We need a short 35 mm DIN rail for our new small plastic enclosure. Installers will snap eight breakers or other 18 mm modules onto it, so it has to match profile TH 35-7.5 of IEC 60715. We're planning on 100,000 a year, at 20 cents or less each, ready to fit. We're a sheet-metal shop: the biggest press we can free up is 63 t, and nobody is spare for finishing parts by hand.

The enclosure is already fixed. It has two flat bosses, each 10 mm across, at 118 mm centres, and the moulder lets that spacing wander by 0.5 mm either way. The screws are 4 mm, with pan heads 8 mm across and 3 mm high, and the heads mustn't touch the devices. There's 160 mm of clear length inside. The breakers show through a slot in the lid, so the play in the fixings mustn't let the rail sit more than 1 mm out of line from end to end.

Each breaker weighs about 120 g, with its weight some 35 mm in front of the rail, and the enclosure hangs on a wall. Snapping one on pushes about 50 N onto the edge of the rail, anywhere along it, and that mustn't leave it bent. An earth terminal can go in any position and has to make good electrical contact. Installers should see where each of the eight modules goes without measuring. They also reach past the ends with wires in their hands, so no sharp points there. It all lives indoors in dry rooms.

**Design reasoning**

**What is fixed and what is free**

The devices fix the section: 35 ±0.3 mm over the flanges, 27 ±0.2 mm outside the walls, 7.5 +0/−0.4 mm high and 1 ±0.04 mm thick. I draw the height at 7.3 mm, the middle of its band, so that the tool can err either way. The inside bend radius is 0.8 mm at all four bends. The length, ends, holes, marking, material and process are left to decide.

Two loads matter. Eight breakers of 120 g weigh about 10 N and hang in front of the rail, so they twist it. Snapping a device on puts 50 N on a flange edge, and the worst place is beside a screw, where one boss takes about all of it.

**Eight modules in 160 mm**

Eight modules of 18 mm need 144 mm, and that is the rail's length. I would like an end clamp at each end, because devices are held along the rail only by friction. Two clamps of about 8 mm would bring the rail to 160 mm and leave no clearance in the enclosure. So the rail stays at 144 mm, with 8 mm free at each end if centred. A user who wants a clamp gives up a module's place.

**Two holes that keep the rail straight**

Two screws are enough. With 50 N at mid-span and a second moment of area of about 305 mm⁴, the rail sags 50 × 118³ / (48 × 210,000 × 305) = 0.03 mm. Because the push is on one edge, it also twists the rail by 50 × 17.5 / 2 × 59 / (80,000 × 15.1) = 0.02 rad, which moves that edge by about 0.4 mm while the push lasts.

The simple answer is two round 5 mm holes. They would absorb the boss scatter, but each leaves a 4 mm screw 0.5 mm of play either way. The rail could then tilt by 144 × (0.5 + 0.5) / 118 = 1.2 mm from end to end, which is over the limit.

So one hole is round, 5 mm, and the other is a 5.2 mm circle with two flats 4.2 mm apart. Along the rail the second hole gives ±0.6 mm, which covers the ±0.5 mm scatter. Across the rail it gives only ±0.1 mm, and the tilt falls to 144 × (0.5 + 0.1) / 118 = 0.7 mm.

The 8 mm heads still overlap the web by 0.8 mm at the worst offset. The channel is 6.3 mm deep, so a 3 mm head stays 3.3 mm below the front of the flanges.

**An open section that twists**

The breakers' weight acts 35 mm in front of the flanges. The section's shear centre lies about 2 mm behind the web, so the lever is about 45 mm and the torque 10 × 45 = 450 N mm. With all eight places filled, each screw takes half, 225 N mm.

The section measures about 45.4 mm along its centreline. At the round hole 5 mm of that is missing, so the torsion constant is (45.4 − 5) × 1³ / 3 = 13.5 mm⁴. The shear stress is 225 × 1 / 13.5 = 17 N/mm², or 18 with the thinnest strip. The standard allows 50.

At the screw this torque bends the web, half on each side of the head. If only the head's 8 mm width carries it, the stress is 112 × 6 / (8 × 1²) = 84 N/mm², below the 120 N/mm² at which even the softest galvanised grades start to yield.

**Steel that still takes an earth terminal**

Aluminium would not rust, but it is three times as soft in shear. Steel turns about 225 / 2 × 59 / (80,000 × 15.1) = 0.0055 rad at mid-span, or 0.3°. Aluminium would turn about 1°, which may show at the lid slot. Stainless steel is stiff enough, but costs far more than dry rooms justify.

I choose galvanised mild steel DX51D, with the zinc already on the coil. It has no paint, so an earth terminal bites into metal wherever it is clipped on. The cut edges are bare. Plating after cutting would cover them, but it adds a second handling that a 20 cent part can't carry. The edges are only 1 mm wide and the zinc beside them gives some protection.

**Ends and module places**

Square flange corners would leave points where hands and wires pass. Each corner is cut to a 5 mm radius that starts at the outside of the wall and runs out through the flange edge. It meets that edge at a blunt 143° and shortens it by 2 mm at each end. The end modules still have 16 mm of full-width flange to grip.

Seven conical marks in one flange show the boundaries between the eight modules, at 18 mm pitch. A printed scale would need another operation, and notches would add corners to the edge that hooks and hands touch. The marks are 1.2 mm across and 0.2 mm deep, coined so that the back of the flange stays flat. They sit 2 mm in from the edge, on the flat of the flange and clear of the bend.

**One stroke, one rail**

The obvious route is long roll-formed rail cut to length. The year's need is 100,000 × 0.144 = 14,400 m, and I estimate that a set of rolls pays only from about 20,000 m. Each piece would also need its corners rounded after cutting. Buying stock rail and sawing it has the same fault, with deburring and punching on top. The price and the lack of hands for finishing rule out both.

A progressive die gives a finished rail at each stroke. At 80 strokes a minute the year's output takes about 21 hours. I estimate 37 t for one rail per stroke, which suits the 63 t press. Two at a time would need about 74 t.

The flat blank is 37.2 mm of straights plus four bends of 1.85 mm, or 44.6 mm wide. Blanks lie across a 158 mm strip that advances 47.6 mm a stroke, so 144 × 44.6 / (158 × 47.6) = 85% of the steel is used. The bends then run across the rolling direction, which suits their tight radius.

The stations run in this order:

1. Pierce both holes and coin the marks while the strip is flat.
2. Cut the flange edges and corners, leaving the web tied to a carrier at each end.
3. Idle, to make room for the notching punch.
4. Wipe both flanges down, slightly past square to allow for springback.
5. Fold up both walls and bottom them to set angles and height.
6. Cut the ties.

Pilots in the fixing holes centre the blank after piercing. This asks for one thickness, one bend radius and holes well clear of the bends; the round hole has 9.2 mm. Parting leaves a small step on each end of the web, where two cuts meet.

**Fitting it**

The rail is one piece with nothing bought in. The installer lays the web on the bosses, starts the screw in the round hole and then the other, aligns the rail and tightens both. The devices then snap on.

**Check against the brief**

- **Profile TH 35-7.5:** drawn within every band. To be tested at die try-out with a profile gauge and a trial device, because springback and wall angle depend on the tool.
- **Eight modules within 160 mm:** met, at 144 mm.
- **Boss scatter of ±0.5 mm:** met, with ±0.6 mm in the oblong hole alone.
- **Out of line by 1 mm at most:** met, at 0.7 mm.
- **Screw heads clear of devices:** met, 3.3 mm below the flange fronts, or 3.1 mm at the lowest permitted height.
- **Weight of eight breakers:** met by calculation, at 18 N/mm² in shear against 50, and 84 in bending against 120.
- **Snapping on with 50 N:** not yet shown. Beside a screw the push acts 12.5 mm outside the boss. Spread over one module, it bends the web to 50 × 12.5 × 6 / (18 × 1²) = 208 N/mm², near where this steel may yield. This is the weak spot of a 1 mm web on small bosses. DX51D has no guaranteed yield strength, so the need isn't shown to be met. Before release, the width that really carries the push must be worked out, with the twist from breakers already hung added, and the steel changed to a galvanised structural grade whose guaranteed yield exceeds the result; S350GD serves only if that is below 350 N/mm².
- **Earth contact:** unpainted zinc on both flanges; resistance to be tested with the terminal.
- **Visible module places:** seven marks show the eight places; whether marks of 1.2 mm are easy to see is to be tested.
- **No sharp points:** flange corners are rounded; burrs and the parting step on the cut ends are to be tested at try-out, and the die corrected if either is sharp.
- **Dry rooms:** zinc on all faces; the bare edges may stain, which I accept.
- **20 cents:** not costed, so not shown; 59 g of strip, press time and a share of the die must be added up before release. Pre-galvanised steel, one die and no second operation serve it.

design.py (build123d, millimetres) builds the pieces and their assembly, and ends with product, the parts list, where each made piece names the folder of its shop programs. Its other words: bodies: what moves as one, the first standing still; order: each copy with the way it comes from, and how far; stands: false if it is held, hung or bolted down; mounted: what a wall, door or bench holds; part_of: the larger machine; carries: the load of its use; yearly: how many are made in a year; spec: the ratings, loads, sizes and flows of such a product.

FILE: design.py
from build123d import *

# Section that devices snap onto: top-hat rail TH 35-7.5 of IEC 60715
WIDTH = 35  # +-0.3
HEIGHT = 7.3  # the middle of 7.5 +0/-0.4
CHANNEL = 27  # +-0.2, outside the walls
THICKNESS = 1  # +-0.04
BEND_R = 0.8  # inside

# Room for eight devices, one module wide each
MODULE = 18
MODULES = 8
LENGTH = MODULES * MODULE
CORNER_R = 5  # starts at the wall and runs out through the flange's edge

# Fixing holes, whose play takes up the scatter of the enclosure's bosses
HOLE_SPACING = 118
HOLE_D = 5
OBLONG_D = 5.2
OBLONG_W = 4.2  # across its flats

# Conical marks in the front flange, one between each two modules
MARK_D = 1.2
MARK_INSET = 2  # from the flange's edge
MARK_DEPTH = 0.2  # coined, so that the flange's back stays flat
MARK_TIP_D = 0.2  # the coining pin's blunt point
MARK_PLACES = [(n * MODULE - LENGTH / 2, MARK_INSET - WIDTH / 2, HEIGHT - MARK_DEPTH / 2) for n in range(1, MODULES)]


def make_rail():
    with BuildPart() as rail:
        # Top-hat section: one half, mirrored
        with BuildSketch(Plane.YZ):
            wall_out, wall_in, flange_back = CHANNEL / 2, CHANNEL / 2 - THICKNESS, HEIGHT - THICKNESS
            with BuildLine():
                back = FilletPolyline((0, 0), (wall_out, 0), (wall_out, flange_back), (WIDTH / 2, flange_back),
                                      radius=(BEND_R + THICKNESS, BEND_R))
                front = FilletPolyline((0, THICKNESS), (wall_in, THICKNESS), (wall_in, HEIGHT), (WIDTH / 2, HEIGHT),
                                       radius=(BEND_R, BEND_R + THICKNESS))
                Line(back @ 0, front @ 0)
                Line(back @ 1, front @ 1)
            make_face()
            mirror(about=Plane.YZ)
        extrude(amount=LENGTH / 2, both=True)

        # Rounded flange corners
        with BuildSketch():
            RectangleRounded(LENGTH, CHANNEL + 2 * CORNER_R, CORNER_R)
        extrude(amount=HEIGHT, mode=Mode.INTERSECT)

        # Fixing holes
        with BuildSketch():
            with Locations((HOLE_SPACING / 2, 0)):
                Circle(OBLONG_D / 2)
                Rectangle(OBLONG_D, OBLONG_W, mode=Mode.INTERSECT)
            with Locations((-HOLE_SPACING / 2, 0)):
                Circle(HOLE_D / 2)
        extrude(amount=THICKNESS, mode=Mode.SUBTRACT)

        # Module marks
        with Locations(MARK_PLACES):
            Cone(MARK_TIP_D / 2, MARK_D / 2, MARK_DEPTH, mode=Mode.SUBTRACT)
    return rail.part


if __name__ == "__main__":
    assembly = Compound(children=[
        Location((0, 0, 0)) * make_rail(),  # Rail-1
    ])

product = {
    "name": "Top-hat mounting rail, 35 x 7.5 mm, eight modules",
    "yearly": 100000,
    "pieces": {"Rail": {"folder": "rail", "material": "galvanised steel DX51D", "finish": "zinc steel"}},
    "bodies": {"rail": ["Rail-1"]},
    "order": [{"put": ["Rail-1"]}],
    "stands": False,
    "mounted": ["Rail-1"],  # held only at its two holes, by screws in the enclosure's bosses
    "part_of": "electrical enclosure",
    "carries": [{"on": ["Rail-1"], "newtons": 10, "way": [0, -1, 0]}],
    "spec": {
        "size": [LENGTH, WIDTH, HEIGHT],
        "grams": 51,
        "mates": [["Rail-1", f"holes {HOLE_SPACING}"]],
        "loads": [
            {"on": "Rail-1", "newtons": 15, "way": [0, -1, 0], "at": [0, 0, 50]},  # rated twist, 750 N mm
            {"on": "Rail-1", "newtons": 50, "way": [0, 0, -1], "at": [0, -WIDTH / 2, HEIGHT]},  # snapping a device on
            {"on": "Rail-1", "newtons": 150, "way": [0, 0, -1], "at": [0, 0, THICKNESS]},  # a hand's full push
        ],
    },
}
